A press shop moves stamping dies and moulds of up to 7 tonnes between storage and its presses with an overhead crane. Each change stops two presses and puts people beside a hanging load. The shop needs a driverless battery cart that draws a die aboard, carries it and pushes it out at the next station, and a floor stand where a die can wait while the cart charges.

Every station has the same height. Dies stand on existing steel subplates and may overhang them sideways. Aisles are tight, so the cart must also drive sideways and turn on the spot. People walk there. They must be detected on all four sides, even lying down, and fingers kept from under the overhang during travel.

The maker is a steel fabricator with a small machine shop. Its welded frames can be 3 mm off size, and it won't pay for casting or moulding tools.

| Item | Target or limit |
|---|---|
| Die with subplate | 7,000 kg, up to 1,800 mm wide |
| Subplate (existing) | 1,256 long, 1,370 wide, 128 thick; underside rises 4 mm over the last 60 at each end |
| Pulling points (existing) | 20 mm cross pin in both corners of one end, 85 from the edge, 39 above the underside |
| Transfer height | 630 mm |
| Die set down | at least 100 mm clear of the deck edge |
| Transfer | 60 s at most with the die moving; push and pull 7 kN |
| Travel, loaded | at least 20 m/min |
| Cart size | 2.5 m in the transfer direction, 2.6 m across, 1.9 m high |
| Empty cart | 3,000 kg at most |
| Floor | any one wheel 10 mm low or high |
| Supply | 48 V; 8 h shift, half of it driving loaded |
| Standard | ISO 3691-4 |
| Volume | 10 carts with stands a year |
| Works cost | €90,000 a set |

---

**What the die asks for**

Seven tonnes is 68.7 kN. I take X as the transfer direction, Y across it, and the origin on the floor under the deck's middle. Three cases matter: the die at rest aboard, the die half across the gap to a station, and the loaded cart turning its wheels on the spot.

All stations are 630 high, so I leave out a deck lift. That saves a mechanism the cost limit would struggle to carry, and it keeps the deck stiff while a die crosses its edge.

**Reaching 1.6 m from a 2 m cart**

Aboard, the subplate's rear edge lies at x = -498. Set down, it must be 100 clear of the deck edge at 992. I choose 1,122, which makes a stroke of 1,620.

A winch only pulls. A ram with a rod of that length would stick out more than a metre behind the cart and break the 2.5 m limit. A rigid chain pushes, pulls and folds away. Standing straight up, though, its tail would reach about 2.6 m. I therefore lead it up the back of a column, over the top, down the front and back up the middle, in grooves cut in 12 mm guide plates. The columns end at 1,590 and the lamp at 1,670.

Two chains run 1,310 apart, with a cross head of 70 × 70 × 4 square tube between them. The hooks sit at the tube's ends, about 21 mm outside the chain lines, so the pull hardly bends the tube. A small gearmotor inside the tube turns each hook. If one hook takes the full 7.6 kN, its neck of 16.5 × 15 sees 31 MPa of tension and 220 MPa of bending. That calls for tempered 42CrMo4.

One motor drives both pinions through a 240:1 worm gearbox and a 35 mm line shaft. Held to 2.9 Nm, it gives 2.9 × 240 × 0.55 = 383 Nm. At 324 mm of chain per turn that averages 7.4 kN, and 1,500 rpm gives a little over 33 mm/s. The gearbox is good for 600 Nm. If one side takes all the torque, the plain shaft sees 45 MPa, and more at its keyseats. Oldham couplings let each column be built as a unit and joined to the shaft without exact alignment.

**Carrying the die**

Sliding strips would need more push than 7 kN, since steel on plastic at 0.15 already takes 10 kN. I use bought track rollers of 40 mm, rated 18 kN, at a pitch of 69 in blackened C45 rails 940 apart. With the die aboard, about 28 of them carry it, 2.5 kN each on average and some 4 kN at the rear, since the die's middle lies 108 mm behind theirs.

The gap is harder. There the last five rollers of each rail step down by 0.02 to 0.5 mm, so that several share the edge of the plate. My estimate is still 18 kN on the worst roller, with the stand between 1.5 mm low and 1 mm high. Shims under the stand's feet set that height. Steps this fine also need level risers, and a welded frame may be 3 mm off. On cart and stand they must be faced after welding, which isn't in the model yet.

Guide rollers 1,380 apart leave 5 mm each side of the subplate. A hand-operated fence on each side swings up under the overhang. Its bar reaches 751 and the die's overhang starts at 758. A bar that began at the rear arm would stop about 330 mm short of the subplate's end, so it runs on to x = -500. If someone leans on that free end with 500 N, the 20 × 60 bar sees 500 × 330 / 4,000 = 41 MPa.

**A frame only 142 deep**

Deck and lower flange are 10 mm plate, with 15 mm webs directly under the rails, all laser-cut S355. A machined or cast frame makes no sense for ten a year. The section to check is over the foremost wheel bearer, where the lower flange is cut away for the wheel. Half a die on the last roller, 188 mm further out, gives 34.3 × 0.188 = 6.4 kNm. Web and 100 mm of deck have a modulus of about 60,000 mm³, so about 107 MPa.

**Four wheels on an uneven floor**

Four steered drives would double the motors, gearboxes and slewing rings. Two on one diagonal, with twin castors on the other, still drive sideways and turn on the spot, and the cost limit settles it.

Four fixed wheels would rock on a 10 mm dip. Springs would let the deck sink just as the die crosses. I bolt the front pair to the chassis and hang the rear pair on a rocker, so the cart stands on three points. The stops allow 1°, or 17 mm between the rear wheels.

With the die aboard, a front wheel carries 2.1 t of it and about 0.7 t of cart. Just before the stand takes its share, the die's middle is 30 ahead of the front wheels. Each then carries 3.6 t of die and 0.7 t of cart, and 4.3 t is the polyurethane wheel's full rating. The stand's first roller lies 0.5 mm low, though, and the stand perhaps another 1.5, so the die may run on unheld. Each further 69 mm adds 0.2 t a wheel. The rocker's 50 mm pin carries about 37 kN. At 18.7 kN per bush and a lever of 28.5 mm it sees 44 MPa.

The rocker measures 415 over its bush flanges. Both it and the chassis are welded and may each be 3 mm off. I set the pivot webs 422 apart and fill the room with 1 mm shim rings, three a side nominally, leaving 0.5 to 1.5 of play.

| Axis | Needed | Available |
|---|---|---|
| Each drive wheel | 140 Nm at 2% rolling resistance, 9.5 t | 4.8 × 112.5 × 0.9 = 486 Nm |
| Steering on the spot | 0.6 × 27.9 kN × 33.5 mm = 560 Nm | 600 Nm |
| Push-pull | 7 kN | 7.1 to 7.6 kN |

The wheel brake holds 8 × 112.5 = 900 Nm, under the gearbox's 1,000 Nm emergency rating. All three main drives share one motor, brake and encoder, which keeps spares and purchase cost down.

**Power and people**

Rolling takes 1.86 kN × 0.42 m/s, about 1 kW from the battery. Four hours of that and some 1.5 kWh of controls make 5.5 kWh. A 48 V, 250 Ah gel battery holds 12 kWh, so a shift uses about half. It rolls out sideways on ten rollers. Brushes on the cart meet a charging rail on the stand and stay dead until docked.

Two laser scanners look out of slots in two corners. Two more stand on outriggers outside the other corners, scanning about 130 above the floor, low enough for a person lying down. Two sensors on each fence go to safe inputs of the vehicle controller, which passes them on to the safety controller. This bars travel until both sides are up. The wheel motors' cables run through holes in the webs and down the open middle of each slewing ring. The head's cable comes straight off a spring reel.

**Building and servicing it**

Cut edges of deck, flange and covers would cut hands if left square, so they are broken by about 0.5 mm before painting. The chassis is welded, drilled and painted, then lifted by four eye bolts onto trestles, so that nobody is under a hanging frame while the running gear goes in from below. Rails and guides follow, then the push-pull unit as one assembly. The pinions wind the chains in, tail first, before the head is pinned on. Cabinet, scanners, battery and covers come last. Covers come off with M6 screws, and the cabinet's plate of control gear is wired from the front.

The stand is S235 channel and square tube. Half a die at mid-span of a 100 × 5 bearer gives about 155 MPa.

**Check against the brief**

- Payload 7,000 kg: frame, pin and stand hold by calculation. To be tested at the gap, where the estimated 18 kN is a roller's full rating and 4.3 t the drive wheel's. How far the die runs on has to be worked out first, with the tyres' give. Whatever it overloads, wheel or roller, must be a size larger.
- Die width 1,800: met, with 7 mm over the fence. Subplate, pins and 630 height: met.
- Die set down: met, 130 mm clear.
- Die waiting on the stand: missed. Nothing stops it rolling back off the stand's free rollers once the cart leaves, so that end needs a catch which only a docked cart opens. How the cart works it, and what force it must hold, has still to be worked out.
- Transfer: time met, 49 s, though the head's empty run takes another 49 s. Push and pull: to be tested. A die jammed on one side could put nearly all of the push on one chain rated 7.5 kN. At 3.2 Nm that would average 8.2 kN, so the drive holds the motor to 2.9 Nm, or 7.4 kN. But as the pinions turn, their lever shrinks from 54 to 50.4 mm, and 383 Nm then gives 7.6 kN. The cart therefore needs stronger chains. The gearbox's 0.55 is an estimate, so the push must be measured, cold and warm. It must stay between 7 kN and the new chains' rating.
- Travel: met, 25 m/min. Sideways travel and turning on the spot: the layout allows both, but the steering torque isn't shown. Its 560 of 600 Nm rests on a guessed friction of 0.6. It must be measured under a full die, and a stronger steering gearmotor fitted if it comes out higher.
- Size: met, about 2.18 × 2.30 × 1.67 m over brushes, scanners and lamp.
- Empty mass: estimated 2,500 kg, to be weighed.
- Floor: met, but a 10 mm dip under a front wheel leaves only about 7 mm below an outrigger and 4 mm below its screw heads.
- 48 V: met. Shift: met on paper, to be tested.
- People on all sides, ISO 3691-4: to be tested.
- Fingers under the overhang: missed. Lengthwise the subplate is covered, from x = -498 to 758 behind a fence from -500 to 859. But the raised bar ends at y = 817 and the widest die at 900, so fingers fit under the outer 83 mm. The fence needs a screen that reaches the die's edge.
- Driverless: missed at the fences, which someone has to swing up by hand. Will the shop send someone to every change, or pay for a gearmotor on each fence? Its torque, its mounting and a closing force that can't hurt a hand would have to be worked out. The model that follows has neither these gearmotors nor the stand's catch, and both questions hold up its release.
- Works cost: not costed, and to be priced against the €90,000 before release. One main motor size, two castors, no lift and no tooling serve it.

Other weak spots: six-tooth pinions make the head's speed swing by about 7%. The webs' crossing slots are only 0.4 wider than the plate and may need grinding. The cabinet doors have no gasket.

design.py (build123d, millimetres) builds the pieces and their assembly, and ends with product, the parts list, where each made piece names the folder of its shop programs. Its other words: bodies: what moves as one, the first standing still; joins: how the copies of a body hold; joints: a tree, each at 0 in the pose drawn; stops: copies that meet at the end of a range; couples: gears, screws, belts and cables; rolls: how it runs on the floor; cables: drawn only; order: each copy with the way it comes from, and how far; show: about six seconds of the product at work; along: threaded on before the wire is fixed; digs: goes into the ground; carries: the load of its use; yearly: how many are made in a year; spec: the ratings, loads, sizes and flows of such a product; drives: what moves each axis; tools: tool points with their payload. Part 1 of 5:

FILE: design.py
"""Driverless die transfer cart for 7 t, with rigid-chain push-pull unit, docked at its stand."""
import math
from functools import cache

from build123d import *


# Tapped holes are drawn at the thread's size; these are the clearance holes (ISO 273).
CLEAR = {3: 3.4, 4: 4.5, 5: 5.5, 6: 6.6, 8: 9, 10: 11, 12: 13.5, 16: 17.5}
CAP_HEAD = {3: (5.5, 2.5), 4: (7, 3), 5: (8.5, 4), 6: (10, 5), 8: (13, 6), 10: (16, 8), 12: (18, 10)}  # ISO 4762: head, socket
BUTTON_HEAD = {4: (7.6, 2.2, 2.5), 6: (10.5, 3.3, 4), 8: (14, 4.4, 5)}  # ISO 7380: head, height, socket
LEAD_IN, PRESS, PIN_PRESS = 1, 0.04, 0.03  # interference of a pressed ring, and of a ground dowel in a reamed hole
WASHERS = {6: (6.4, 12, 1.6), 8: (8.4, 16, 1.6)}  # ISO 7089
CLINCH_HOLE = 8.7  # for an M6 self-clinching nut

# Chassis: a welded sandwich of deck, webs and lower flange
HALF_L, HALF_W, CORNER_R = 1000, 1025, 20
DECK_Z, FLANGE_Z, SKIRT_Z = 555, 413, 25
PLATE_T, GIRDER_T, PAD_T = 10, 15, 25
WEB_H = DECK_Z - FLANGE_Z - 2 * PLATE_T
WEB_Z = (DECK_Z + FLANGE_Z) / 2
SIDE_WEB_Y, END_WEB_X, END_WEB_HALF = 950, 982, 985  # inner faces
RIB_X, RIB_W, RIB_HOLE, RIB_HOLE_AT = 510, 58, 12, (40, 0)
CROSS_WEB_X = 300
CROSS_WAYS, LONG_WAYS, WAY_D = (0, 570, 830, 900), (0, 150), 50  # cable ways in the webs
FLANGE_WINDOWS = [(67, 0, 340, 780), (0, -630, 500, 230), (67, 630, 340, 230), (-632, 0, 596, 340), (640, 50, 560, 360), (580, 500, 450, 410),
        (900, 570, 130, 130)]  # x, y, length, width; the last is a hand hole under the front deck sensor
DRIVE_WINDOW = (-250, 300, -320, 196)  # about the steering axis
DECK_WAYS, DECK_WAY_D = [(-935, -700), (-935, 700), (-960, -90), (-960, 90), (-860, -905), (-860, 905)], 40
LIFTING_SPOTS, LIFTING_PAD = [(x, y) for y in (-405, 405) for x in (-430, 240)], (80, 115)  # for M24 eye bolts, DIN 580
HANGER = (150, 50, 42)  # reach, width, drop
HANGERS = [(-326, y, 0) for y in (-620, -350, 205)] + [(-828, -480, 180), (-724, -786, 90), (-620, 965, -90), (150, -404, 90), (880, -170, -90),
        (500, -970, 90), (450, 740, 180)]  # x, y, turn
SKIRT_H = FLANGE_Z - SKIRT_Z
POST_X, POST_Y, POST_T, POST_R = 185, 135, 6, 14
POST_WAY = (-75, 75)  # scanner cable
POST_SPARE_HOLES = [(-125, 112), (-125, 192)]
WINDOW_X, WINDOW_Y, WINDOW_TOP = 162, 85, 292
GUARD_X, GUARD_Y, GUARD_Z = 170, 118, (50, 240)
GUARD_SCREWS, GUARD_PORT = [(104, 80), (104, 215)], (48, 145, 52)
SHEET_T, THIN_T = 3, 2
COVER_H, COVER_EDGE, COVER_IN = SKIRT_H - 2, 20, 4
SIDE_COVER_W, END_COVER_W, BATTERY_COVER_W = 627, 570, 995
SIDE_COVER_X = HALF_L - POST_X - 3 - SIDE_COVER_W / 2
BATTERY_COVER_X = HALF_L - POST_X - 3 - BATTERY_COVER_W / 2
END_COVER_Y = HALF_W - POST_Y - 3 - END_COVER_W / 2
COVER_SCREW_Z = (45, 205, 372)
HAND_SLOT, HAND_SLOT_EDGE, HAND_SLOT_Z = (88, 42, 15), 130, 309
MULLION_W, MULLION_T, WELD_FOOT = 36, 10, 70
SILL, SILL_WALL, SILL_L, SILL_X = 50, 4, 680, -842
NOTCH_W, NOTCH_Z = 135, 182
COLLECTOR_Y, COLLECTOR_Z, COLLECTOR_W, COLLECTOR_ROOF = -380, 108, 122, (62, 176)
COLLECTOR_X = HALF_L - COVER_IN + POST_T
COLLECTOR_SCREWS = [(-35, -25), (-35, 25), (12, 25), (12, -25)]
NAME_PLATES = {"side": (400, 84), "front": (200, 34), "column": (215, 54)}
NAME_PLATE_Y, NAME_PLATE_Z = -850, (508, 1210)

# Safety scanners and stop buttons
SCANNER_W, SCANNER_BODY_H, SCANNER_H, SCANNER_HOOD_D = 108, 80, 135, 100
SCANNER_SCREWS = [(-30, 0), (30, 0)]
SCANNER_IN, SHELF_Z, SHELF_T = 68, 150, 6
OUTRIGGER_AT, OUTRIGGER_TOP = (-12, -69), 105  # from the corner: the scanner stands outside both faces and looks along both
OUTRIGGER_SCREWS = [(-125, 50), (-125, 80), (-50, 65)]
DOCK_SENSOR, DOCK_SENSOR_AT, DOCK_SENSOR_SCREWS = (50, 20, 25), (-45, GUARD_PORT[0]), [(-15, 0), (15, 0)]  # behind the guard's port
CAMERA, CAMERA_Z, CAMERA_SCREWS = (70, 50, 70), 125, [(-44, 0), (44, 0)]
STOP_X, STOP_PLATE, STOP_SCREW_PITCH = 868, 88, 68

# Battery
BATTERY, BATTERY_X, BATTERY_Y, BLOC = (400, 1200, 310), 67, 360, (180, 290)
TRAY_T, TRAY_W, TRAY_L, TRAY_H = 8, 422, 1260, 175
TRAY_STRAP_W, TRAY_STRAP_LAP, TRAY_STRAP_Y = 120, 60, 420
TRAY_Y = BATTERY_Y + (TRAY_L - BATTERY[1]) / 2 - PLATE_T
TRAY_ROLLER_D, TRAY_ROLLER_Z, TRAY_ROLLER_Y = 35, 40, range(-560, 561, 280)
BATTERY_Z = SKIRT_Z + TRAY_ROLLER_Z + TRAY_ROLLER_D / 2
BATTERY_PLUG_Y, BATTERY_PLUG_Z = BATTERY[1] / 2 + 17, 250  # behind the cover, so that it is pulled before the battery is drawn out
BATTERY_STOP_H, BATTERY_BRACKET = 150, (300, 48, 100)
BATTERY_SCREW_X, BATTERY_SCREW_OUT, BATTERY_SCREW_UP = ((-125, 125), (-75, 75)), 30, 80  # into the tray, and into the trough

# Roller rails, side guides and chain tracks
ROLLER_TOP, RAIL_Y, RAIL_X = 630, 470, (375, 1761)  # middles on the cart and on the stand
RAIL_L, RAIL_W, RAIL_H = 615, 45, 40  # two lengths on each riser
RISER_W, RISER_H = 70, 30
ROLLER_D, ROLLER_W, ROLLER_BORE, ROLLER_RACE, ROLLER_PITCH, ROLLERS = 40, 21, 17, 22, 69, 9  # NUTR 17
ROLLER_X = [(k - (ROLLERS - 1) / 2) * ROLLER_PITCH for k in range(ROLLERS)]
ROLLER_Z = ROLLER_TOP - ROLLER_D / 2 - DECK_Z - RISER_H
# The rollers fall away toward the gap, so that several of them share the die as it crosses
ROLLER_DROPS = {"Roller rail": [0] * ROLLERS, "Entry rail": [0.02 * max(k - 3, 0) ** 2 for k in range(ROLLERS)]}
ROLLER_POCKET = (52, ROLLER_W + 0.4, 8.5)
ROLLER_PIN = [(ROLLER_BORE - 0.05, RAIL_W - 10), (ROLLER_BORE + PRESS, 10)]  # slides through the roller and is tight in one wall
RAIL_SCREWS = [(k * ROLLER_PITCH, 0) for k in (-2.5, 2.5)]
RAIL_SPOTS = [(-RAIL_L / 2, 0), (RAIL_L / 2, 0)]
GUIDE_Y, GUIDE_PITCH, GUIDES, GUIDE_X = 730, 235, 5, (280, 1825)
GUIDE_BAR, CART_GUIDE_BAR, STAND_GUIDE_BAR = (60, 50), (-540, 685), (-515, 515)
GUIDE_SPOTS = [((k - (GUIDES - 1) / 2) * GUIDE_PITCH, 0) for k in range(GUIDES)]
GUIDE_BED, GUIDE_BAR_SCREWS = (50, 25), [(s * x, 0) for s in (-1, 1) for x in (117, 387)]
GUIDE_POST = [(21.8, 15), (56, 25), (26, 3), (19.98, 14)]  # turned pieces: (diameter, length) from z = 0 up
GUIDE_ROLLER, GUIDE_ROLLER_BORE = [(80, 26)], [(46.98, 14), (42, 3)]
GUIDE_BEARING_Z = 28
TRACK_X, TRACK_H, TRACK_GROOVE, TRACK_RAMP = (-600, 985), 38, (43, 5), (14, 8)
TRACK_SCREWS = [(x, 0) for x in range(-500, 901, 280)]

# Side guards
FLAP_Y, FLAP_Z, FLAP_D, FLAP_SWING = 830, 632, 30, 115
FLAP_SHAFT_X, FLAP_ARM_X, FLAP_LUG_X = (-1015, 902), (-170, 844), (-1000, 860)
FLAP_REACH, FLAP_BAR, FLAP_ARM_T, LUG_T, LEVER_T = 95, (20, 60), 15, 20, 12  # the bar swings under an overhanging die
FLAP_BAR_START = -500  # behind the rear arm, past the end of a subplate aboard
FLAP_BAR_HOLES = [(x + dx, 0) for x in (255, 475, 695) for dx in (0, 15)]
FLAP_COLLAR, FLAP_COLLAR_BORE, FLAP_COLLAR_X = [(56, 20)], [(30.2, 20)], 881
FLAP_PIN_X = [x + FLAP_ARM_T / 2 for x in FLAP_ARM_X] + [FLAP_COLLAR_X + 10]
LEVER_REACH, LEVER_TAIL, FLAP_SENSOR_Y, FLAP_FLAG_D = 175, 115, 72, 36
FLAP_STOP_R, FLAP_STOP_D, FLAP_WASHER = 29, 12, (30.1, 42, 2.5)
JUNCTION_AT, JUNCTION_SCREWS = (-790, 890), [(-22, 0), (22, 0)]
DECK_SENSORS = [(-533, 545), (950, 545), (100, -570)]  # head home, head leaving the deck, die aboard

# Rigid chain and its way through the magazine
CHAIN_Y, CHAIN_Z, PITCH, LINKS = 655, 652, 54, 40
LINK_TOP, LINK_SHOULDER, LINK_PIN, LINK_BUSH, LINK_ROLLER = 22, 34, 14, 22, 18
PINION_X, PINION_TEETH = -765, 6
PINION_R = PITCH / 2 / math.sin(math.pi / PINION_TEETH)
PINION_Z = CHAIN_Z + PINION_R
CROWN_Z, RETURN_Z, GROOVE_END_Z, GROOVE_W, LEAN = 1430, 1000, 1335, 23, 2
GROOVE_PLAY = (GROOVE_W - LINK_ROLLER) / 2
GROOVE_TURN_Z, LEAN_SIN, LEAN_COS = PINION_Z + GROOVE_PLAY, math.sin(math.radians(LEAN)), math.cos(math.radians(LEAN))
CROWN_R = (PINION_R * (1 + 3 * LEAN_COS) - (CROWN_Z - GROOVE_TURN_Z) * LEAN_SIN) / (1 + LEAN_COS)
CLIMB = (3 * PINION_R - CROWN_R) * LEAN_SIN + (CROWN_Z - GROOVE_TURN_Z) * LEAN_COS
FIRST_PIN_X = PINION_X + 22 * PITCH
PUSH_OUT, PUSH_HOME = 11 * PITCH, -19 * PITCH
HEAD_LINKS = 2  # the link behind the front link never reaches the pinion, and its hinge is left out
FRONT_PIN, FRONT_PINS = 10, [(-12, 0), (12, 0)]

# Columns
BASE_T, BASE_X, BASE_HALF = 15, (-945, -605), 790
BASE_Z = DECK_Z + BASE_T
BASE_BOLTS = [(x, s * y) for x in (-870, -640) for y in (580, 765) for s in (-1, 1)]
COLUMN_X, COLUMN_HALF, COLUMN_Z = -717, 172, (840, 1587)
GUIDE_GAP, GUIDE_T, CHEEK_T = 44, 12, 15
GUIDE_FACE = GUIDE_GAP / 2 + GUIDE_T
COLUMN_SPACER = [(18, GUIDE_GAP)]
HOUSING_X = (COLUMN_X - COLUMN_HALF + SHEET_T + 3, -608)
COLUMN_SCREWS = [(s * 56, z) for s in (-1, 1) for z in (862, 1000, 1097, 1338, 1397)]
COLUMN_EDGE, COLUMN_EDGE_Z = 153, (862, 1097, 1338)
COLUMN_SPACERS = [(COLUMN_X + x, z) for x, z in COLUMN_SCREWS[:1] + COLUMN_SCREWS[5:] + [(-COLUMN_EDGE, z) for z in COLUMN_EDGE_Z]]
COLUMN_TAPS = [(COLUMN_X + x, z) for x, z in COLUMN_SCREWS[1:5] + [(COLUMN_EDGE, z) for z in COLUMN_EDGE_Z]]  # where the chain passes
CHEEK_SPACERS, BLOCK_SCREWS = [(-868, 592), (-868, 815), (-640, 592)], [(-640, 725), (-640, 815)]
CHEEK_X, CHEEK_Z = (HOUSING_X[0] - 6, HOUSING_X[1] - 15), (BASE_Z, COLUMN_Z[0] - 2)
CHEEK_FEET = (-835, -755, -675)
CHEEK_SCALLOPS, CHEEK_SCALLOP_DEPTH = [(655, 70), (770, 50)], 22  # height of the middle, length
PINION_COVER_SCREWS = [(s * (GUIDE_FACE + CHEEK_T / 2), z) for s in (-1, 1) for z in (660, 780)]
FRONT_BLOCK, BUFFER, BUFFER_Z = (50, 680, 838), (30, 40), 694
CAP_SCREWS = [(x, y) for x in (-135, 135) for y in (-28, 28)]
BUMPER, BUMPER_Z, BUMPER_BACK_T = (165, 235, 12), 1473, 6
BUMPER_SCREWS = [(y, z) for y in (-68, 68) for z in (-65, 65)]
HOUSING, HOUSING_BORE, HOUSING_PCD = [(89.95, 8), (150, 42)], [(72.01, 23.5), (64, 6.5), (126, 20)], 108  # H7 seat for a 2207
HOUSING_Y = GUIDE_FACE + CHEEK_T - HOUSING[0][1]
AERIAL_X, AERIAL_Z, AERIAL_BRACKET = -733, 1597, (265, 58, 66)
CLIP_REACH, CLIP_D = 28, 10
LAMP_X = -620
REEL_AT, REEL_H, REEL_SCREWS, REEL_WINDING = (-760, 770), 170, [(-82, 0), (82, 0)], 60
REEL_WAY, REEL_WAY_D = (-565, 808), 20
TRAIL_Y, TRAIL_Z = 766, BASE_Z + REEL_H - REEL_WINDING  # the head's cable runs straight off the reel, clear above the guide rollers
TOW_ARM_W, TOW_ARM_T, TOW_ARM_Y, TOW_SCREW_Y = 20, 5, (633, 700, 752), (642, 657)

# Line shaft and its drive
LINE_SHAFT, WORM_KEY_Y = [(35, 483)], 30  # one to each side
COUPLING_D, COUPLING_L, COUPLING_DISC, COUPLING_TONGUE, COUPLING_Y, COUPLING_KEY_Y = 80, 110, 14, (12, 10), 485, 28
SHAFT_KEY = (10, 8, 45)  # DIN 6885 A
LINE_SHAFT_Y = 0.5
LINE_SHAFT_KEYS = (WORM_KEY_Y - LINE_SHAFT_Y, COUPLING_Y - COUPLING_KEY_Y - LINE_SHAFT_Y)
WORM_CENTRES, WORM_RATIO, WORM_HALF, WORM_TOP = 90, 240, 58, 835
WORM_BOLTS = [(x, y) for x in (-165, 130) for y in (-42, 42)]
SHAFT_GUARD_X, SHAFT_GUARD_HALF, SHAFT_GUARD_Y, SHAFT_GUARD_TOP, SHAFT_GUARD_LIP = -783, 133, (62, 558), 788, 29
SLOT_FILLER = (40, 20, 90)  # closes the slot in the end of a shaft guard
SHAFT_GUARD_SCREWS = [(s * (SHAFT_GUARD_HALF + 18), y) for s in (-1, 1) for y in (-180, 180)]
HOOD_X, HOOD_HALF, HOOD_TOP = (-975, -740), 118, 1110
HOOD_HOLE, HOOD_HOLE_PITCH, HOOD_HOLE_Z = 10, 26, 975
HOOD_FOOT, HOOD_FOOT_T, HOOD_FOOT_SCREWS = (84, 40), 5, [(-28, 0), (28, 0)]
HOOD_SCREW_Y = HOOD_HALF + 16
KEY_SWITCH_AT, RESET_AT, PENDANT_AT = (60, 1040), (60, 980), (60, 920)  # in the back of the hood

# Servo motor with brake and encoder: travel and push-pull share one size
MOTOR_FLANGE, MOTOR_D, MOTOR_L, MOTOR_PCD, MOTOR_PILOT, MOTOR_SHAFT = 130, 120, 150, 145, 110, 19
BRAKE_D, BRAKE_L, BRAKE_PCD, BRAKE_SHAFT = 103, 43, 90, 14
ENCODER_D, ENCODER_L, ENCODER_PCD = 58, 30, 46

# Head and hooks
HEAD_X, HEAD_Z, HEAD_HALF, HEAD_TUBE, HEAD_WALL = FIRST_PIN_X + 70, 669, 668, 70, 4
PLUG, PLUG_L, PLUG_BORE, HOOK_MOTOR_PCD, EYE_IN = 61.6, 60, 30, 45, 50
HOOK_T, HOOK_HALF, HOOK_L, HOOK_REACH, HOOK_PIN, HOOK_LIFT = 15, 28, 170, 120, 20, 20
SPINDLE, SPINDLE_BORE = [(29, 18), (24.95, 57)], [(12, 24)]
SPINDLE_SLOT = (4, 17.5)  # takes the key of the motor shaft
HEAD_LUG_T, HEAD_LUG_H, HEAD_LUG_TAIL = 30, 40, 25
HEAD_WAY_Y = 360

# Drive units and castors
WHEEL_X, WHEEL_Y, WHEEL_D, WHEEL_W, HUB_W, RIM_D = 580, 500, 300, 150, 140, 250
AXLE_Z = WHEEL_D / 2
AXLE, AXLE_START = [(45.02, 28), (50.02, 152), (45.02, 30), (44.98, 101)], -104
WHEEL_KEY, AXLE_KEY, STEER_KEY = (14, 9, 125), (14, 9, 90), (8, 7, 28)  # DIN 6885 A
FORK_IN, FORK_T, FORK_Z, FORK_PLATE_T, FORK_PLATE_D, TENON = 82, 25, 318, 20, 320, 60
WHEEL_BEARING_W, WHEEL_SEAT, WHEEL_SEAT_DEPTH = AXLE[0][1], 85.02, 22.2  # H7; the pair of bearings has 0.4 of end float
HUB_SPACER = (50.4, 63, (AXLE[1][1] - HUB_W) / 2)
FORK_SCREWS, FORK_SCREW_SUNK = [(s * (FORK_IN + FORK_T / 2), y) for s in (-1, 1) for y in (-55, 55)], 10
FORK_WAY, FORK_WAY_Y = (90, 52), 70
GEARBOX_X, GEARBOX_W, GEARBOX_CENTRES, GEARBOX_PCD = FORK_IN + FORK_T, 100, 225, 165
GEARBOX_SHAFTS = {"output": (0, 65, [(140, 10, 50)]), "slow": (86, 20, [(30, 10, 50), (114, 52, 72)]),
        "fast": (155, 20, [(22, 52, 72), (116, 74, 90)])}  # y, journal, gears
WHEEL_STAGES = (4.5, 5, 5)
RING_Z, RING_H, RING_STEP, RING_BORE, RING_RACE = FORK_Z + FORK_PLATE_T, 35, 5, 210, 262
RING_PCD, RING_BOLTS, RING_BOLT_SUNK = (234, 294), 8, 11
MODULE, RING_TEETH, STEER_TEETH, BACKLASH = 4, 84, 18, 0.3
STEER_Y = -MODULE * (RING_TEETH + STEER_TEETH) / 2
STEER_PINION, STEER_PINION_BORE = [(MODULE * (STEER_TEETH + 2), 32)], [(25, 32)]
STEER_BOX_H, STEER_BOLTS = 90, [(-70, -70), (-70, 35), (70, 35), (70, 5)]
MOUNT_Z, MOUNT_T, DRIVE_PLATE = RING_Z + RING_H + RING_STEP, 20, (430, 400)  # drive units and castors hang under plates at one height
BEARER_X, BEARER_L, BEARER_T, BEARER_Z = 190, 380, 25, MOUNT_Z + MOUNT_T
BEARER_BOLTS = [(s * BEARER_X, y) for s in (-1, 1) for y in (-160, -70, 70, 160)]
CASTOR_PLATE, CASTOR_PAD, CASTOR_TRAIL, CASTOR_WHEEL_W = (305, 245), (DRIVE_PLATE[0], 260), 65, 75
CASTOR_BOLTS = [(x, y) for x in (-130, 130) for y in (-100, 100)]

# The rear drive unit and castor share a rocker, so the cart stands on three points and an uneven floor moves no load between wheels
ROCKER_Z, ROCKER_SWING, ROCKER_W, ROCKER_TAIL = 315, 1, 410, 125
ROCKER_SIDE = [(600, 70), (300, 70), (60, 128)]  # from the pivot, depth
PIVOT_D, PIVOT_BUSH_D, PIVOT_FLANGE, PIVOT_WEB_T, PIVOT_TONGUE = 50, 60, (68, 5), 20, (130, 65, 60)
# A pack of shim rings beside each bush takes up the welded widths: rings are added or left out for 0.5 to 1.5 of end play
PIVOT_SHIM, PIVOT_SHIMS, PIVOT_PLAY = (PIVOT_D + 0.1, 62, 1), 3, 1  # DIN 988, rings in a pack, end play
PIVOT_WEB_IN = BEARER_X + BEARER_T / 2 + PIVOT_FLANGE[1] + PIVOT_PLAY / 2 + PIVOT_SHIMS * PIVOT_SHIM[2]
PIVOT_SPAN = 2 * (PIVOT_WEB_IN + PIVOT_WEB_T)
ROCKER_PIN = [(PIVOT_D - 0.06, PIVOT_SPAN + 24)]
KEEPER, KEEPER_IN, KEEPER_SCREWS = (110, 36, 8), 17, [(-35, -35), (35, -35)]
ROCKER_STOP_W, ROCKER_STOP_Y = 40, 266

# Cabinet
CABINET_X, CABINET_W, CABINET_D, DOOR_D, DOOR_H = -291, 812, 230, 20, 380
CABINET_Y = -HALF_W + DOOR_D
CABINET_Z = SKIRT_Z + SKIRT_H / 2
CABINET_BOLTS = [(x, y) for x in (-370, 370) for y in (25, 90)]
DOOR_W = CABINET_W / 2 - 1
VENT, VENT_CUT, VENT_X, VENT_Z = (200, 184), (177, 165), (-50, 20), 268
LOCK_X, LOCK_Z = -150, (55, 363)
HINGE_Z, DOOR_SWING, CABINET_LIP_Z, DOOR_STRIP = (90, 340), 120, (42, 377), (24, 320)
# Control gear, from the middle of the mounting plate
PANEL, PANEL_T, PANEL_Z, PANEL_GAP = (760, 310), 4, 205, 14
PANEL_SCREWS = [(u, v) for u in (-368, 368) for v in (-143, 143)]
PANEL_SPACER = [(16, PANEL_GAP)]
UPPER_ROW, LOWER_ROW = 65, -85
DRIVE_U, DRIVE_SIZE, DISTRIBUTOR_U, DISTRIBUTOR_SIZE = range(-28, 253, 70), (68, 120, 110), 324, (70, 120, 70)
CONTACTOR_U, CONTACTOR_SIZE, FUSE_U, FUSE_SIZE = (92, 160, 330), (60, 70, 95), (218, 270), (40, 85, 50)
HAT_RAIL_U, HAT_RAIL_L, HAT_RAIL_SCREWS = -210, 290, (-138, 138)
MODULES = {"PLC": (-294, UPPER_ROW, 96), "Safety controller": (-200, UPPER_ROW, 90), "Radio modem": (-129, UPPER_ROW, 50),
           "Precharge unit": (-91, UPPER_ROW, 24), "Terminal row": (-300, LOWER_ROW, 84), "Safety relay": (-233, LOWER_ROW, 48),
           "Hook driver": (-185, LOWER_ROW, 45), "Converter": (-120, LOWER_ROW, 75)}  # u, v, width
TERMINAL_PITCH = 10
BOARD, BOARD_U, BOARD_GAP = (110, 80, 1.6), -2, 8
BOARD_EDGE, BOARD_INLET, BOARD_CHANNELS = 34, -36, (-10, 12, 34)  # where its terminals stand
BOARD_HOLES = [(u, v) for u in (-50, 50) for v in (-35, 35)]
ENTRY_Z, ENTRY_SCREW_U = 378, (-335, 388)
ENTRIES = {  # each cable that leaves the cabinet: x on the cart, diameter
    "junction 1": (-600, 8), "scanner 3": (-584, 7), "aerial": (-566, 10), "power 3": (-544, 14), "brake 3": (-526, 6), "encoder 3": (-512, 7),
    "key": (-499, 5), "reset": (-487, 5), "pendant": (-474, 7), "reel": (-315, 8), "lamp": (-300, 10), "scanner 2": (-286, 7),
    "junction 2": (-272, 8), "battery minus": (-256, 14), "battery plus": (-237, 14), "scanner 4": (-222, 7), "charge plus": (-210, 10),
    "charge minus": (-196, 10), "pilot": (-183, 8), "encoder 2": (-168, 7), "brake 2": (-156, 6), "power 2": (-140, 14), "encoder 1": (-118, 7),
    "brake 1": (-106, 6), "power 1": (-90, 14), "camera": (-70, 7), "sensor 1": (-54, 5), "sensor 2": (-43, 5), "sensor 3": (-32, 5),
    "angle 2": (-14, 7), "steering 2": (0, 10), "stop 2": (14, 6), "angle 1": (30, 7), "steering 1": (44, 10), "stop 1": (58, 6),
    "scanner 1": (70, 7), "dock": (80, 5)}

# Stand, charging rail and the die on it
STAND_X, STAND_HALF, BEAM, BEAM_FLANGE, BEAM_WALL = (1195, 2328), 785, 100, 50, 6
LEG, LEG_WALL, LEG_X, LEG_Y = 100, 5, (1250, 2273), 485
TIE, TIE_WALL, TIE_Z = 70, 4, 137
GUSSET, GUSSET_LAP = (150, 130), 25
FLOOR_PLATE, FOOT, FOOT_OUT, FOOT_BOLT_OUT = (280, 240, 12), (120, 165, 16), 22, 82
SHIM, SHIM_T = (110, 155), 4  # packed to level the stand with the cart's rollers
FOOT_BOLT_L = 65  # each foot's bolt stands in its plate, and its nut clamps the foot
FOOT_PAD, PLATE_ANCHORS, PAD_ANCHORS = (120, 240), [(-100, -85), (100, -85)], [(-38, -95), (38, -95)]
LEG_Z = FLOOR_PLATE[2] + SHIM_T + FOOT[2]
END_STOP, END_STOP_Y, END_STOP_Z = (90, 275, 25), 655, 542
CHARGE_RAIL_X, CHARGE_RAIL_Y, CHARGE_RAIL_H = (1100, 1130), (-800, 600), 104
CHARGE_GROOVE, CHARGE_MOUTH, CHARGE_FUNNEL = (8, 16), (20, 22), 120  # depth and width; the funnels ease the brushes in and press them back
CHARGER, CHARGER_AT = (105, 280, 190), (1194, -985)
STRIP, STRIP_X, STRIP_BOLT_Y = (60, 310, 10), 1280, (-900, -865)
TARGET, TARGET_Z, TARGET_SCREWS = (290, 110), 187, [(-110, -30), (110, -30)]
TARGET_SLOT = (6, 16)  # the docking sensor looks into it when the rails are in line
DIE_X, DIE_HALF, DIE_TOP = (HEAD_X + PUSH_OUT + HEAD_TUBE / 2, STAND_X[1] + BEAM_FLANGE), GUIDE_Y - 45, 758
SLAB_X, SLAB_HALF, SLAB_TOP = (1178, 2484), 900, 855
DIE_RAMP, HOOK_ROOM, POCKET_BEVEL = (60, 4), 17, (40, 12)
LIFTING_EYES = [(1355, -725), (2315, 690)]

X, Y, Z = Vector(1, 0, 0), Vector(0, 1, 0), Vector(0, 0, 1)
SIDES = (-1, 1)
CENTRE = [(0, 0)]
CUT = Mode.SUBTRACT


# ---------------------------------------------------------------- features
def block(x0, x1, y0, y1, z0, z1, mode=Mode.ADD):
    with Locations(((x0 + x1) / 2, (y0 + y1) / 2, (z0 + z1) / 2)):
        Box(abs(x1 - x0), abs(y1 - y0), abs(z1 - z0), mode=mode)


def boss(d, start, end, spots=CENTRE, plane=Plane.XY, mode=Mode.ADD):
    """Cylinders at spots of a plane, from start to end along its normal."""
    with Locations(*[plane.location * Pos(u, v, (start + end) / 2) for u, v in spots]):
        Cylinder(d / 2, abs(end - start), mode=mode)


def holes(d, start, end, spots=CENTRE, plane=Plane.XY):
    boss(d, start, end, spots, plane, CUT)


def blind_hole(d, depth, plane=Plane.XY):
    """Along a plane's normal, ending in the drill's point."""
    holes(d, 0, depth, plane=plane)
    with Locations(plane.offset(depth)):
        Cone(d / 2, 0, 0.3 * d, align=(Align.CENTER, Align.CENTER, Align.MIN), mode=CUT)


def bolt_circle(pcd, count, first=45, about=(0, 0)):
    turns = [math.radians(first + 360 * k / count) for k in range(count)]
    return [(about[0] + pcd / 2 * math.cos(t), about[1] + pcd / 2 * math.sin(t)) for t in turns]


def shifted(spots, du, dv):
    return [(u + du, v + dv) for u, v in spots]


def length_of(steps):
    return sum(length for _, length in steps)


def contour(steps, inside=False, blind=False):
    """(radius, z) along a row of turned steps, with a lead-in on each edge that stands out."""
    way, points, z = -1 if inside else 1, [], 0
    for k, (d, length) in enumerate(steps):
        drops = [way * (d - steps[n][0]) / 2 if 0 <= n < len(steps) else LEAD_IN * 2 for n in (k - 1, k + 1)]
        low, high = (min(drop / 4 if 0.2 < drop < 2 else LEAD_IN, length / 4) * (drop > 0) for drop in drops)
        high = 0 if blind and k == len(steps) - 1 else high
        start, end = (round(d / 2 - way * min(lead, abs(drop)), 6) for lead, drop in zip((low, high), drops))
        points += [(start, z), (d / 2, z + low), (d / 2, z + length - high), (end, z + length)]
        z += length
    return list(dict.fromkeys(points))


def half_section(steps, bore=()):
    blind = length_of(bore) < length_of(steps)
    inner = contour(bore, True, blind) + ([(0, length_of(bore)), (0, length_of(steps))] if blind else [])
    with BuildSketch(Plane.XZ) as section:
        Polygon(*contour(steps), *inner[::-1], align=None)
    return section.sketch


def folded(corners, t, radius=None, plane=Plane.XY):
    """The section of a bent sheet: one face runs through the corners, the metal lies to its left."""
    radius = radius or t
    face = [Vector(*c) for c in corners]
    ways = [(b - a).normalized() for a, b in zip(face, face[1:])]
    lefts = [Z.cross(w) for w in ways]
    back = [p + (a + b) * (t / (1 + a.dot(b))) for p, a, b in zip(face, lefts[:1] + lefts, lefts + lefts[-1:])]
    with BuildSketch(plane) as section:
        Polygon(*face, *back[::-1], align=None)
        for k in range(1, len(face) - 1):
            outer, inner = (face[k], back[k]) if ways[k - 1].cross(ways[k]).Z > 0 else (back[k], face[k])
            fillet(section.vertices().sort_by_distance(inner)[0], radius)
            fillet(section.vertices().sort_by_distance(outer)[0], radius + t)
    return section.sketch


def panel(width, height, radius=0, at=(0, 0), plane=Plane.XY):
    with BuildSketch(plane) as outline:
        with Locations(at):
            RectangleRounded(width, height, radius) if radius else Rectangle(width, height)
    return outline.sketch


def square_tube(size, wall):
    with BuildSketch() as section:
        RectangleRounded(size, size, 2 * wall)
        RectangleRounded(size - 2 * wall, size - 2 * wall, wall, mode=CUT)
    return section.sketch


def channel():
    with BuildSketch() as section:
        Rectangle(BEAM, BEAM_FLANGE, align=(Align.CENTER, Align.MIN))
        with Locations((0, BEAM_WALL)):
            Rectangle(BEAM - 2 * BEAM_WALL, BEAM_FLANGE, align=(Align.CENTER, Align.MIN), mode=CUT)
    return section.sketch


def key_floor(d, key):
    """From a shaft's axis to the floor of its keyseat (DIN 6885)."""
    return d / 2 - {7: 4, 8: 5, 9: 5.5}[key[1]]


def key_roof(d, key):
    return key_floor(d, key) + key[1] + 0.3


def keyseat(d, key, z):
    """In a shaft along z, on its +x side."""
    with BuildSketch(Plane.YZ.offset(key_floor(d, key))) as seat:
        with Locations((0, z)):
            SlotOverall(key[2], key[0], rotation=90)
    extrude(seat.sketch, key[1], mode=CUT)


def keyway(d, key, z0, z1):
    """In a hub along z, on its +x side."""
    block(0, key_roof(d, key), -key[0] / 2, key[0] / 2, z0, z1, CUT)


def gear_outline(teeth, first=0):
    """Involute teeth of 20 degrees; one tooth points along the angle first."""
    pitch_r = MODULE * teeth / 2
    base_r, root_r, tip_r = pitch_r * math.cos(math.radians(20)), pitch_r - 1.25 * MODULE, pitch_r + MODULE
    involute = lambda r: math.tan(math.acos(base_r / r)) - math.acos(base_r / r)
    half = lambda r: (math.pi * MODULE / 2 - BACKLASH) / (2 * pitch_r) + involute(pitch_r) - involute(max(r, base_r))
    polar = lambda r, a: (r * math.cos(a), r * math.sin(a))
    low = max(base_r, root_r)
    radii = [low + (tip_r - low) * f for f in (0, 0.1, 0.3, 0.6, 1)]
    with BuildLine(mode=Mode.PRIVATE) as tooth:
        for s in SIDES:
            Spline(*[polar(r, s * half(r)) for r in radii])
        ThreePointArc(*[polar(tip_r, s * half(tip_r)) for s in (-1, 0, 1)])
        gap = (half(low), math.pi / teeth, 2 * math.pi / teeth - half(low))
        ThreePointArc(*[polar(root_r, g) for g in gap])
        if low > root_r:
            for g in gap[::2]:
                Line(polar(low, g), polar(root_r, g))
    with BuildSketch() as outline:
        make_face([edge.rotate(Axis.Z, first + 360 * k / teeth) for k in range(teeth) for edge in tooth.edges()])
    return outline.sketch


# ---------------------------------------------------------------- chassis
@cache
def make_deck():
    with BuildPart() as deck:
        front = END_WEB_X + PLATE_T
        extrude(panel(HALF_L + front, 2 * HALF_W, CORNER_R, ((front - HALF_L) / 2, 0)), PLATE_T)
        holes(DECK_WAY_D, 0, PLATE_T, DECK_WAYS)
        holes(10, 0, PLATE_T, BASE_BOLTS)
        holes(REEL_WAY_D, 0, PLATE_T, [REEL_WAY])
        holes(26, 0, PLATE_T, LIFTING_SPOTS)
        holes(16, 0, PLATE_T, CHEEK_SCREWS)  # room for their heads
        holes(18, 0, PLATE_T, DECK_SENSORS)  # M18 x 1
        holes(5, 0, PLATE_T, [p for s in SIDES for p in shifted(JUNCTION_SCREWS, JUNCTION_AT[0], s * JUNCTION_AT[1])])
    return deck.part


@cache
def make_lower_flange():
    with BuildPart() as flange:
        x0, x1, y0, y1 = DRIVE_WINDOW
        with BuildSketch():
            RectangleRounded(2 * HALF_L + 10, 2 * HALF_W + 10, CORNER_R)
            for x, y, length, width in FLANGE_WINDOWS:
                with Locations((x, y)):
                    RectangleRounded(length, width, 40, mode=CUT)
            with Locations(*[(s * (WHEEL_X + (x0 + x1) / 2), s * (-WHEEL_Y + (y0 + y1) / 2)) for s in SIDES]):
                RectangleRounded(x1 - x0, y1 - y0, CORNER_R, mode=CUT)
        extrude(amount=PLATE_T)
        holes(DECK_WAY_D, 0, PLATE_T, DECK_WAYS)
        holes(10, 0, PLATE_T, shifted(CABINET_BOLTS, CABINET_X, CABINET_Y))
    return flange.part


@cache
def make_side_web():
    with BuildPart() as web:
        extrude(panel(2 * END_WEB_X, WEB_H), PLATE_T)
        holes(56, 0, PLATE_T, [(STOP_X, 0)])
        holes(4, 0, PLATE_T, bolt_circle(STOP_SCREW_PITCH * math.sqrt(2), 4, about=(STOP_X, 0)))
    return web.part


@cache
def make_end_web():
    with BuildPart() as web:
        extrude(panel(2 * END_WEB_HALF, WEB_H), PLATE_T)
    return web.part


def girder(half, crossing, slot_side, ways):
    """A web that is slotted half way for the two that cross it."""
    with BuildSketch() as outline:
        Rectangle(2 * half, WEB_H)
        with Locations(*[(s * crossing, slot_side * WEB_H / 2) for s in SIDES]):
            Rectangle(GIRDER_T + 0.4, WEB_H + 0.4, mode=CUT)
        with Locations(*{(s * way, 0) for way in ways for s in SIDES}):
            Circle(WAY_D / 2, mode=CUT)
    return outline.sketch


@cache
def make_cross_web():
    with BuildPart() as web:
        extrude(girder(SIDE_WEB_Y, RAIL_Y, -1, CROSS_WAYS), GIRDER_T)
    return web.part


@cache
def make_long_web():  # under a roller rail
    with BuildPart() as web:
        extrude(girder(END_WEB_X, CROSS_WEB_X, 1, LONG_WAYS), GIRDER_T)
    return web.part


@cache
def make_rib():
    with BuildPart() as rib:
        with BuildSketch() as outline:
            Rectangle(RIB_W, WEB_H, align=(Align.MIN, Align.CENTER))
            chamfer(outline.vertices().group_by(Axis.X)[0], 8)  # clears the web's welds
        extrude(amount=GIRDER_T)
        holes(RIB_HOLE, 0, GIRDER_T, [RIB_HOLE_AT])
    return rib.part


@cache
def make_lifting_pad():
    with BuildPart() as pad:
        extrude(panel(*LIFTING_PAD, 10), PAD_T)
        holes(24, 0, PAD_T)
    return pad.part


@cache
def make_wheel_bearer(allowance=0):
    """Straddles a long web. Its lower edge is faced after welding"""
    with BuildPart() as bearer:
        with BuildSketch():
            with Locations((0, -allowance)):
                Rectangle(BEARER_L, DECK_Z - PLATE_T - BEARER_Z + allowance, align=(Align.CENTER, Align.MIN))
            with Locations((WHEEL_Y - RAIL_Y, FLANGE_Z + PLATE_T - BEARER_Z)):
                Rectangle(GIRDER_T + 0.4, WEB_H, align=(Align.CENTER, Align.MIN), mode=CUT)
            with Locations((WHEEL_Y - CROSS_WAYS[1], WEB_Z - BEARER_Z)):
                Circle(WAY_D / 2, mode=CUT)
        extrude(amount=BEARER_T)
        holes(12, allowance, -28, [(y, BEARER_T / 2) for _, y in BEARER_BOLTS[:4]], Plane.XZ)
    return bearer.part


@cache
def make_pivot_web():
    """Spans between the long webs; its tongue reaches down to the rocker's pin"""
    with BuildPart() as web:
        (root, tip, drop), low = PIVOT_TONGUE, FLANGE_Z + PLATE_T - ROCKER_Z
        with BuildSketch() as outline:
            with Locations((0, WEB_Z - ROCKER_Z)):
                Rectangle(2 * RAIL_Y - GIRDER_T, WEB_H)
            Polygon((-root, low), (-tip, -drop), (tip, -drop), (root, low), align=None)
            fillet(outline.vertices().group_by(Axis.Y)[0], CORNER_R)
        extrude(amount=PIVOT_WEB_T)
        holes(PIVOT_D, 0, PIVOT_WEB_T)
        holes(10, 0, PIVOT_WEB_T, KEEPER_SCREWS)
    return web.part


@cache
def make_rocker_stop():
    with BuildPart() as stop:
        extrude(panel(PIVOT_SPAN, ROCKER_STOP_W), PLATE_T)
    return stop.part


@cache
def make_castor_pad():
    with BuildPart() as pad:
        extrude(panel(*CASTOR_PAD, 15), MOUNT_T)
        holes(16, 0, MOUNT_T, CASTOR_BOLTS)
    return pad.part


def post_section():
    return folded([(-POST_X, 0), (0, 0), (0, POST_Y)], POST_T, POST_R, Plane.XY.offset(SKIRT_Z))


@cache
def make_scanner_post():
    with BuildPart() as post:
        extrude(post_section(), SKIRT_H)
        block(-WINDOW_X, 0, 0, WINDOW_Y, SKIRT_Z, WINDOW_TOP, CUT)
        holes(6, -POST_T, 0, GUARD_SCREWS, Plane.YZ)
    return post.part


@cache
def make_corner_post():
    with BuildPart() as post:
        extrude(post_section(), SKIRT_H)
        holes(6, -POST_T, 0, OUTRIGGER_SCREWS + POST_SPARE_HOLES, Plane.XZ)
        holes(14, -POST_T, 0, [POST_WAY], Plane.XZ)
        mirror(about=Plane.YZ, mode=Mode.REPLACE)
    return post.part


@cache
def make_scanner_shelf():
    with BuildPart() as shelf:
        with BuildSketch() as outline:
            with Locations((-POST_T, POST_T)):
                Rectangle(POST_X - POST_T, POST_Y - POST_T, align=(Align.MAX, Align.MIN))
            chamfer(outline.vertices().sort_by_distance((0, 0, 0))[0], CORNER_R)
        extrude(amount=SHELF_T)
        holes(CLEAR[6], 0, SHELF_T, bolt_circle(2 * SCANNER_SCREWS[1][0], 2, about=(-SCANNER_IN, SCANNER_IN)))
        holes(4, 0, SHELF_T, shifted(DOCK_SENSOR_SCREWS, *DOCK_SENSOR_AT))
    return shelf.part


@cache
def make_scanner_guard():
    with BuildPart() as guard:
        corners = [(-GUARD_X, -SHEET_T), (SHEET_T, -SHEET_T), (SHEET_T, GUARD_Y)]
        extrude(folded(corners, SHEET_T, plane=Plane.XY.offset(GUARD_Z[0])), GUARD_Z[1] - GUARD_Z[0])
        holes(CLEAR[6], 0, SHEET_T, GUARD_SCREWS, Plane.YZ)
        holes(GUARD_PORT[2], 0, SHEET_T, [GUARD_PORT[:2]], Plane.YZ)
    return guard.part


@cache
def make_outrigger():
    with BuildPart() as bracket:
        x, y = OUTRIGGER_AT
        extrude(folded([(y - 40, SKIRT_Z), (0, SKIRT_Z), (0, OUTRIGGER_TOP)], POST_T, plane=Plane.YZ.offset(x - 45)), 220)
        with BuildSketch():
            Polygon((140, 1), (20, 1), (20, -20), (x - 45, -20), (x - 45, y - 40), (x + 45, y - 40), (140, -20), align=None)
        extrude(amount=OUTRIGGER_TOP, mode=Mode.INTERSECT)
        holes(CLEAR[6], 0, POST_T, [(-u, z) for u, z in OUTRIGGER_SCREWS], Plane.XZ)
        holes(14, 0, POST_T, [(-POST_WAY[0], POST_WAY[1])], Plane.XZ)
        holes(CLEAR[6], SKIRT_Z, SKIRT_Z + POST_T, bolt_circle(2 * SCANNER_SCREWS[1][0], 2, -45, OUTRIGGER_AT))
    return bracket.part


@cache
def make_mullion():
    with BuildPart() as mullion:
        corners = [(FLANGE_Z, -WELD_FOOT), (FLANGE_Z, MULLION_T), (SKIRT_Z, MULLION_T)]
        extrude(folded(corners, MULLION_T, 2 * MULLION_T, Plane.YZ.offset(-MULLION_W / 2)), MULLION_W)
        holes(6, 0, MULLION_T, [(0, z) for z in COVER_SCREW_Z])
    return mullion.part


def cover_screws(width, notched=False):
    low, middle, high = COVER_SCREW_Z
    u = width / 2 - COVER_EDGE
    return [(-u, low), (-u, high), (u, high), (u, middle if notched else low)]


def cover_outline(width, notched=False):
    with BuildSketch() as outline:
        with Locations((0, SKIRT_Z + COVER_H / 2)):
            RectangleRounded(width, COVER_H, 3)
        with Locations(*[(s * (width / 2 - HAND_SLOT_EDGE), HAND_SLOT_Z) for s in SIDES]):
            RectangleRounded(*HAND_SLOT, mode=CUT)
        with Locations(*cover_screws(width, notched)):
            Circle(CLEAR[6] / 2, mode=CUT)
        if notched:
            with Locations((width / 2, 0)):
                RectangleRounded(2 * NOTCH_W, 2 * NOTCH_Z, 5, mode=CUT)
    return outline.sketch


@cache
def make_side_cover():
    with BuildPart() as cover:
        extrude(cover_outline(SIDE_COVER_W), SHEET_T)
    return cover.part


@cache
def make_end_cover():
    with BuildPart() as cover:
        extrude(cover_outline(END_COVER_W), SHEET_T)
    return cover.part


@cache
def make_collector_cover():
    with BuildPart() as cover:
        extrude(cover_outline(END_COVER_W, notched=True), SHEET_T)
    return cover.part


@cache
def make_battery_cover():
    with BuildPart() as cover:
        extrude(cover_outline(BATTERY_COVER_W), SHEET_T)
    return cover.part


@cache
def make_sill():
    with BuildPart() as sill:
        extrude(square_tube(SILL, SILL_WALL), SILL_L)
    return sill.part


@cache
def make_sill_hanger():
    with BuildPart() as hanger:
        extrude(square_tube(SILL, SILL_WALL), SKIRT_H)
    return hanger.part


@cache
def make_cable_hanger():
    with BuildPart() as hanger:
        reach, width, drop = HANGER
        extrude(folded([(reach, 20 - drop), (reach, -drop), (0, -drop), (0, 0), (-WELD_FOOT / 2, 0)], SHEET_T,
                plane=Plane.XZ.offset(-width / 2)), width)
    return hanger.part


@cache
def make_battery_tray():
    with BuildPart() as tray:
        corners = [(-TRAY_W / 2, TRAY_H), (-TRAY_W / 2, 0), (TRAY_W / 2, 0), (TRAY_W / 2, TRAY_H)]
        extrude(folded(corners, TRAY_T, 10, Plane.XZ.offset(-TRAY_L / 2)), TRAY_L)
        holes(16.5, -TRAY_W / 2, TRAY_W / 2, [(y, TRAY_ROLLER_Z) for y in TRAY_ROLLER_Y], Plane.YZ)
        holes(8, 0, TRAY_T, [(x, BATTERY_Y + BATTERY[1] / 2 + BATTERY_SCREW_OUT - TRAY_Y) for x in BATTERY_SCREW_X[0]])
    return tray.part


@cache
def make_tray_strap():
    with BuildPart() as strap:
        extrude(panel(PLATE_T, TRAY_STRAP_W), SKIRT_H - TRAY_H + TRAY_STRAP_LAP)
    return strap.part


@cache
def make_battery_stop():  # closes the tray's inner end and carries the floor camera
    with BuildPart() as stop:
        extrude(panel(TRAY_W - 2 * TRAY_T, BATTERY_STOP_H), PLATE_T)
        holes(5, 0, PLATE_T, CAMERA_SCREWS)
    return stop.part


@cache
def make_battery_bracket():
    with BuildPart() as bracket:
        width, foot, height = BATTERY_BRACKET
        extrude(folded([(0, height), (0, 0), (foot, 0)], POST_T, plane=Plane.YZ.offset(-width / 2)), width)
        holes(CLEAR[8], 0, POST_T, [(x, BATTERY_SCREW_OUT) for x in BATTERY_SCREW_X[0]])
        holes(CLEAR[8], -POST_T, 0, [(x, BATTERY_SCREW_UP) for x in BATTERY_SCREW_X[1]], Plane.XZ)
    return bracket.part


@cache
def make_collector_bracket():
    with BuildPart() as bracket:
        reach, top = COLLECTOR_ROOF
        extrude(folded([(reach, top), (0, top), (0, SKIRT_Z + 30)], POST_T, plane=Plane.XZ.offset(-COLLECTOR_W / 2)), COLLECTOR_W)
        holes(5, 0, POST_T, shifted(COLLECTOR_SCREWS, 0, COLLECTOR_Z), Plane.YZ)
        holes(36, 0, POST_T, [(-12, COLLECTOR_Z)], Plane.YZ)
    return bracket.part


@cache
def make_stop_plate():
    with BuildPart() as plate:
        extrude(panel(STOP_PLATE, STOP_PLATE, 6), THIN_T)
        holes(22.3, 0, THIN_T)  # IEC 60947-5-1
        holes(CLEAR[4], 0, THIN_T, bolt_circle(STOP_SCREW_PITCH * math.sqrt(2), 4))
    return plate.part


@cache
def make_side_plaque():
    with BuildPart() as plaque:
        extrude(panel(*NAME_PLATES["side"], 3), 1)
    return plaque.part


@cache
def make_rating_plaque():
    with BuildPart() as plaque:
        extrude(panel(*NAME_PLATES["front"], 3), 1)
    return plaque.part


@cache
def make_column_plaque():
    with BuildPart() as plaque:
        extrude(panel(*NAME_PLATES["column"], 3), 1)
    return plaque.part


# ---------------------------------------------------------------- rails, guides and tracks
@cache
def make_riser():
    with BuildPart() as riser:
        extrude(panel(2 * RAIL_L, RISER_W), RISER_H)
        holes(8, 0, RISER_H, [p for spot in RAIL_SPOTS for p in shifted(RAIL_SCREWS, *spot)])
    return riser.part


def roller_seats(drops):
    return [(x, ROLLER_Z - drop) for x, drop in zip(ROLLER_X, drops)]

def roller_rail(drops):
    with BuildSketch() as outline:
        Rectangle(RAIL_L - 1, RAIL_W)
        with GridLocations(ROLLER_PITCH, 0, ROLLERS, 1):
            RectangleRounded(*ROLLER_POCKET, mode=CUT)
    extrude(outline.sketch, RAIL_H)
    holes(ROLLER_BORE, -RAIL_W / 2, RAIL_W / 2, roller_seats(drops), Plane.XZ)
    holes(CLEAR[8], 0, RAIL_H, RAIL_SCREWS)
    holes(14, RAIL_H - 9, RAIL_H, RAIL_SCREWS)


@cache
def make_roller_rail():
    with BuildPart() as rail:
        roller_rail(ROLLER_DROPS["Roller rail"])
    return rail.part


@cache
def make_entry_rail():
    with BuildPart() as rail:
        roller_rail(ROLLER_DROPS["Entry rail"])
    return rail.part


@cache
def make_roller_pin():
    with BuildPart() as pin:
        revolve(half_section(ROLLER_PIN), Axis.Z)
    return pin.part


def guide_bar(ends, underside=0):
    block(*ends, -GUIDE_BAR[0] / 2, GUIDE_BAR[0] / 2, underside, GUIDE_BAR[1])
    holes(22, underside, GUIDE_BAR[1], GUIDE_SPOTS)


@cache
def make_cart_guide_bar():
    with BuildPart() as bar:
        guide_bar(CART_GUIDE_BAR)
    return bar.part


@cache
def make_stand_guide_bar():
    with BuildPart() as bar:
        guide_bar(STAND_GUIDE_BAR, GUIDE_BED[1])
        holes(CLEAR[12], GUIDE_BED[1], GUIDE_BAR[1], GUIDE_BAR_SCREWS)
    return bar.part


@cache
def make_guide_bed():
    with BuildPart() as bed:
        block(*STAND_GUIDE_BAR, -GUIDE_BED[0] / 2, GUIDE_BED[0] / 2, 0, GUIDE_BED[1])
        holes(12, 0, GUIDE_BED[1], GUIDE_BAR_SCREWS)
    return bed.part


@cache
def make_guide_post():
    with BuildPart() as post:
        revolve(half_section(GUIDE_POST), Axis.Z)  # ends in a seat for a 6204
    return post.part


@cache
def make_guide_roller():
    with BuildPart() as roller:
        revolve(half_section(GUIDE_ROLLER, GUIDE_ROLLER_BORE), Axis.Z)  # bored for a 6204
    return roller.part


@cache
def make_track_bed():
    with BuildPart() as bed:
        block(TRACK_X[0], TRACK_X[1] - TRACK_RAMP[0], -RISER_W / 2, RISER_W / 2, 0, RISER_H)
        holes(8, 0, RISER_H, TRACK_SCREWS)
    return bed.part


@cache
def make_chain_track():
    with BuildPart() as track:
        (x0, x1), (width, depth), (run, drop) = TRACK_X, TRACK_GROOVE, TRACK_RAMP
        with BuildSketch(Plane.XZ):
            Polygon((x0, 0), (x1, 0), (x1, TRACK_H - drop), (x1 - run, TRACK_H), (x0, TRACK_H), align=None)
        extrude(amount=RISER_W / 2, both=True)
        block(x0, x1, -width / 2, width / 2, TRACK_H - depth, TRACK_H, CUT)
        holes(CLEAR[8], 0, TRACK_H, TRACK_SCREWS)
        holes(17, 20, TRACK_H, TRACK_SCREWS)
    return track.part


# ---------------------------------------------------------------- side guards
def lug_outline(width):
    with BuildSketch() as outline:
        with Locations((0, DECK_Z - FLAP_Z)):
            Rectangle(width, FLAP_Z - DECK_Z + 36, align=(Align.CENTER, Align.MIN))
        chamfer(outline.vertices().group_by(Axis.Y)[-1], 14)
        Circle(FLAP_D / 2 + 0.3, mode=CUT)
    return outline.sketch


@cache
def make_front_lug():
    with BuildPart() as lug:
        extrude(lug_outline(120), LUG_T)
    return lug.part


@cache
def make_rear_lug():
    with BuildPart() as lug:
        extrude(lug_outline(190), LUG_T)
        holes(18, 0, LUG_T, [(s * FLAP_SENSOR_Y, 0) for s in SIDES])  # M18 x 1
        holes(FLAP_STOP_D - PIN_PRESS, 0, LUG_T, [(0, -FLAP_STOP_R)])
    return lug.part


@cache
def make_flap_shaft():
    with BuildPart() as shaft:
        boss(FLAP_D, *FLAP_SHAFT_X, plane=Plane.YZ)
        holes(6, -FLAP_D, FLAP_D, [(x, 0) for x in FLAP_PIN_X])
    return shaft.part


@cache
def make_flap_arm():
    with BuildPart() as arm:
        with BuildSketch() as outline:
            with Locations((-30, 0)):
                Rectangle(FLAP_REACH + 30, FLAP_BAR[1], align=(Align.MIN, Align.CENTER))
            fillet(outline.vertices().group_by(Axis.X)[0], 20)
            Circle(FLAP_D / 2 + 0.15, mode=CUT)
        extrude(amount=FLAP_ARM_T)
        holes(6, -FLAP_BAR[1], FLAP_BAR[1], [(0, FLAP_ARM_T / 2)], Plane.XZ)
    return arm.part


@cache
def make_flap_bar():
    with BuildPart() as bar:
        extrude(panel(*FLAP_BAR, plane=Plane.YZ.offset(FLAP_BAR_START)), FLAP_ARM_X[1] + FLAP_ARM_T - FLAP_BAR_START)
        holes(5, -FLAP_BAR[0] / 2, FLAP_BAR[0] / 2, FLAP_BAR_HOLES, Plane.XZ)
    return bar.part


@cache
def make_flap_lever():
    with BuildPart() as lever:
        with BuildSketch():
            Polygon((-LEVER_TAIL, -30), (LEVER_REACH - 85, -36), (LEVER_REACH + 12, -11), (LEVER_REACH + 12, 11), (LEVER_REACH - 85, 36),
                    (-LEVER_TAIL, 30), align=None)
            with Locations((0, -12)):
                Circle(44)
            # Open, the tail faces the inner sensor and a window the outer one; closed, a flag faces the outer one alone
            with PolarLocations(FLAP_SENSOR_Y / 2, 1, -FLAP_SWING):
                SlotCenterToCenter(FLAP_SENSOR_Y, FLAP_FLAG_D)
            with Locations((FLAP_SENSOR_Y, 0)):
                Circle(FLAP_FLAG_D / 2, mode=CUT)
            Circle(FLAP_D / 2 + 0.15, mode=CUT)
            slack = math.degrees(0.5 / FLAP_STOP_R)
            SlotArc(CenterArc((0, 0), FLAP_STOP_R, -90 - FLAP_SWING + slack, FLAP_SWING - 2 * slack), FLAP_STOP_D + 1, mode=CUT)  # its ends are the stops
        extrude(amount=LEVER_T)
        holes(8, 0, LEVER_T, [(LEVER_REACH, 0)])
    return lever.part


@cache
def make_flap_collar():
    with BuildPart() as collar:
        revolve(half_section(FLAP_COLLAR, FLAP_COLLAR_BORE), Axis.Z)
        holes(6, -30, 30, [(0, 10)], Plane.YZ)
    return collar.part


# ---------------------------------------------------------------- push-pull unit
SHAFT_GUARD_MID = sum(SHAFT_GUARD_Y) / 2
CHEEK_SCREWS = [(x, s * CHAIN_Y + side * (GUIDE_FACE + CHEEK_T / 2)) for s in SIDES for side in SIDES for x in CHEEK_FEET]


@cache
def make_base_plate():
    with BuildPart() as base:
        extrude(panel(BASE_X[1] - BASE_X[0], 2 * BASE_HALF, 8, (sum(BASE_X) / 2, 0)), BASE_T)
        for x, y in DECK_WAYS[:4]:
            extrude(panel(86, 46, 18, (x - 20, y)), BASE_T, mode=CUT)
        holes(CLEAR[10], 0, BASE_T, BASE_BOLTS)
        holes(CLEAR[8], 0, BASE_T, CHEEK_SCREWS)
        holes(12, 0, BASE_T, shifted(WORM_BOLTS, PINION_X, 0))
        holes(6, 0, BASE_T, [p for s in SIDES for p in shifted(SHAFT_GUARD_SCREWS, SHAFT_GUARD_X, s * SHAFT_GUARD_MID)]
                + shifted(REEL_SCREWS, *REEL_AT))
    return base.part


@cache
def make_guide_plate():
    """The chain's rollers run in its groove: round the pinion, up the back, down the front and up the middle."""
    with BuildPart() as plate:
        (back, mouth), front = HOUSING_X, 2 * COLUMN_X - HOUSING_X[0]
        middle_x, front_x = PINION_X + PINION_R, PINION_X + 3 * PINION_R
        with BuildSketch():
            Polygon((back, BASE_Z + 2), (mouth, BASE_Z + 2), (mouth, COLUMN_Z[0]), (front, COLUMN_Z[0]), (front, COLUMN_Z[1]), (back, COLUMN_Z[1]),
                    align=None)
            with BuildLine():
                turn = CenterArc((PINION_X, GROOVE_TURN_Z), PINION_R, -90, -90 - LEAN)
                crown = CenterArc((front_x - CROWN_R, CROWN_Z), CROWN_R, 180 - LEAN, LEAN - 180)
                Line((mouth + GROOVE_W, CHAIN_Z + GROOVE_PLAY), turn @ 0)
                Line(turn @ 1, crown @ 0)
                Line((front_x, CROWN_Z), (front_x, RETURN_Z))
                CenterArc((middle_x + PINION_R, RETURN_Z), PINION_R, 0, -180)
                Line((middle_x, RETURN_Z), (middle_x, GROOVE_END_Z))
                offset(amount=GROOVE_W / 2)
            make_face(mode=CUT)
        extrude(amount=GUIDE_T)
        holes(48, 0, GUIDE_T, [(PINION_X, PINION_Z)])
        holes(CLEAR[6], 0, GUIDE_T, COLUMN_SPACERS + CHEEK_SPACERS + BLOCK_SCREWS)
        holes(6, 0, GUIDE_T, COLUMN_TAPS)
        holes(6, -COLUMN_Z[1], 16 - COLUMN_Z[1], [(COLUMN_X + x, GUIDE_T / 2) for x, _ in CAP_SCREWS[::2]], Plane.XZ)
    return plate.part


@cache
def make_column_spacer():
    with BuildPart() as spacer:
        revolve(half_section(COLUMN_SPACER), Axis.Z)
        holes(6, 0, GUIDE_GAP)
    return spacer.part
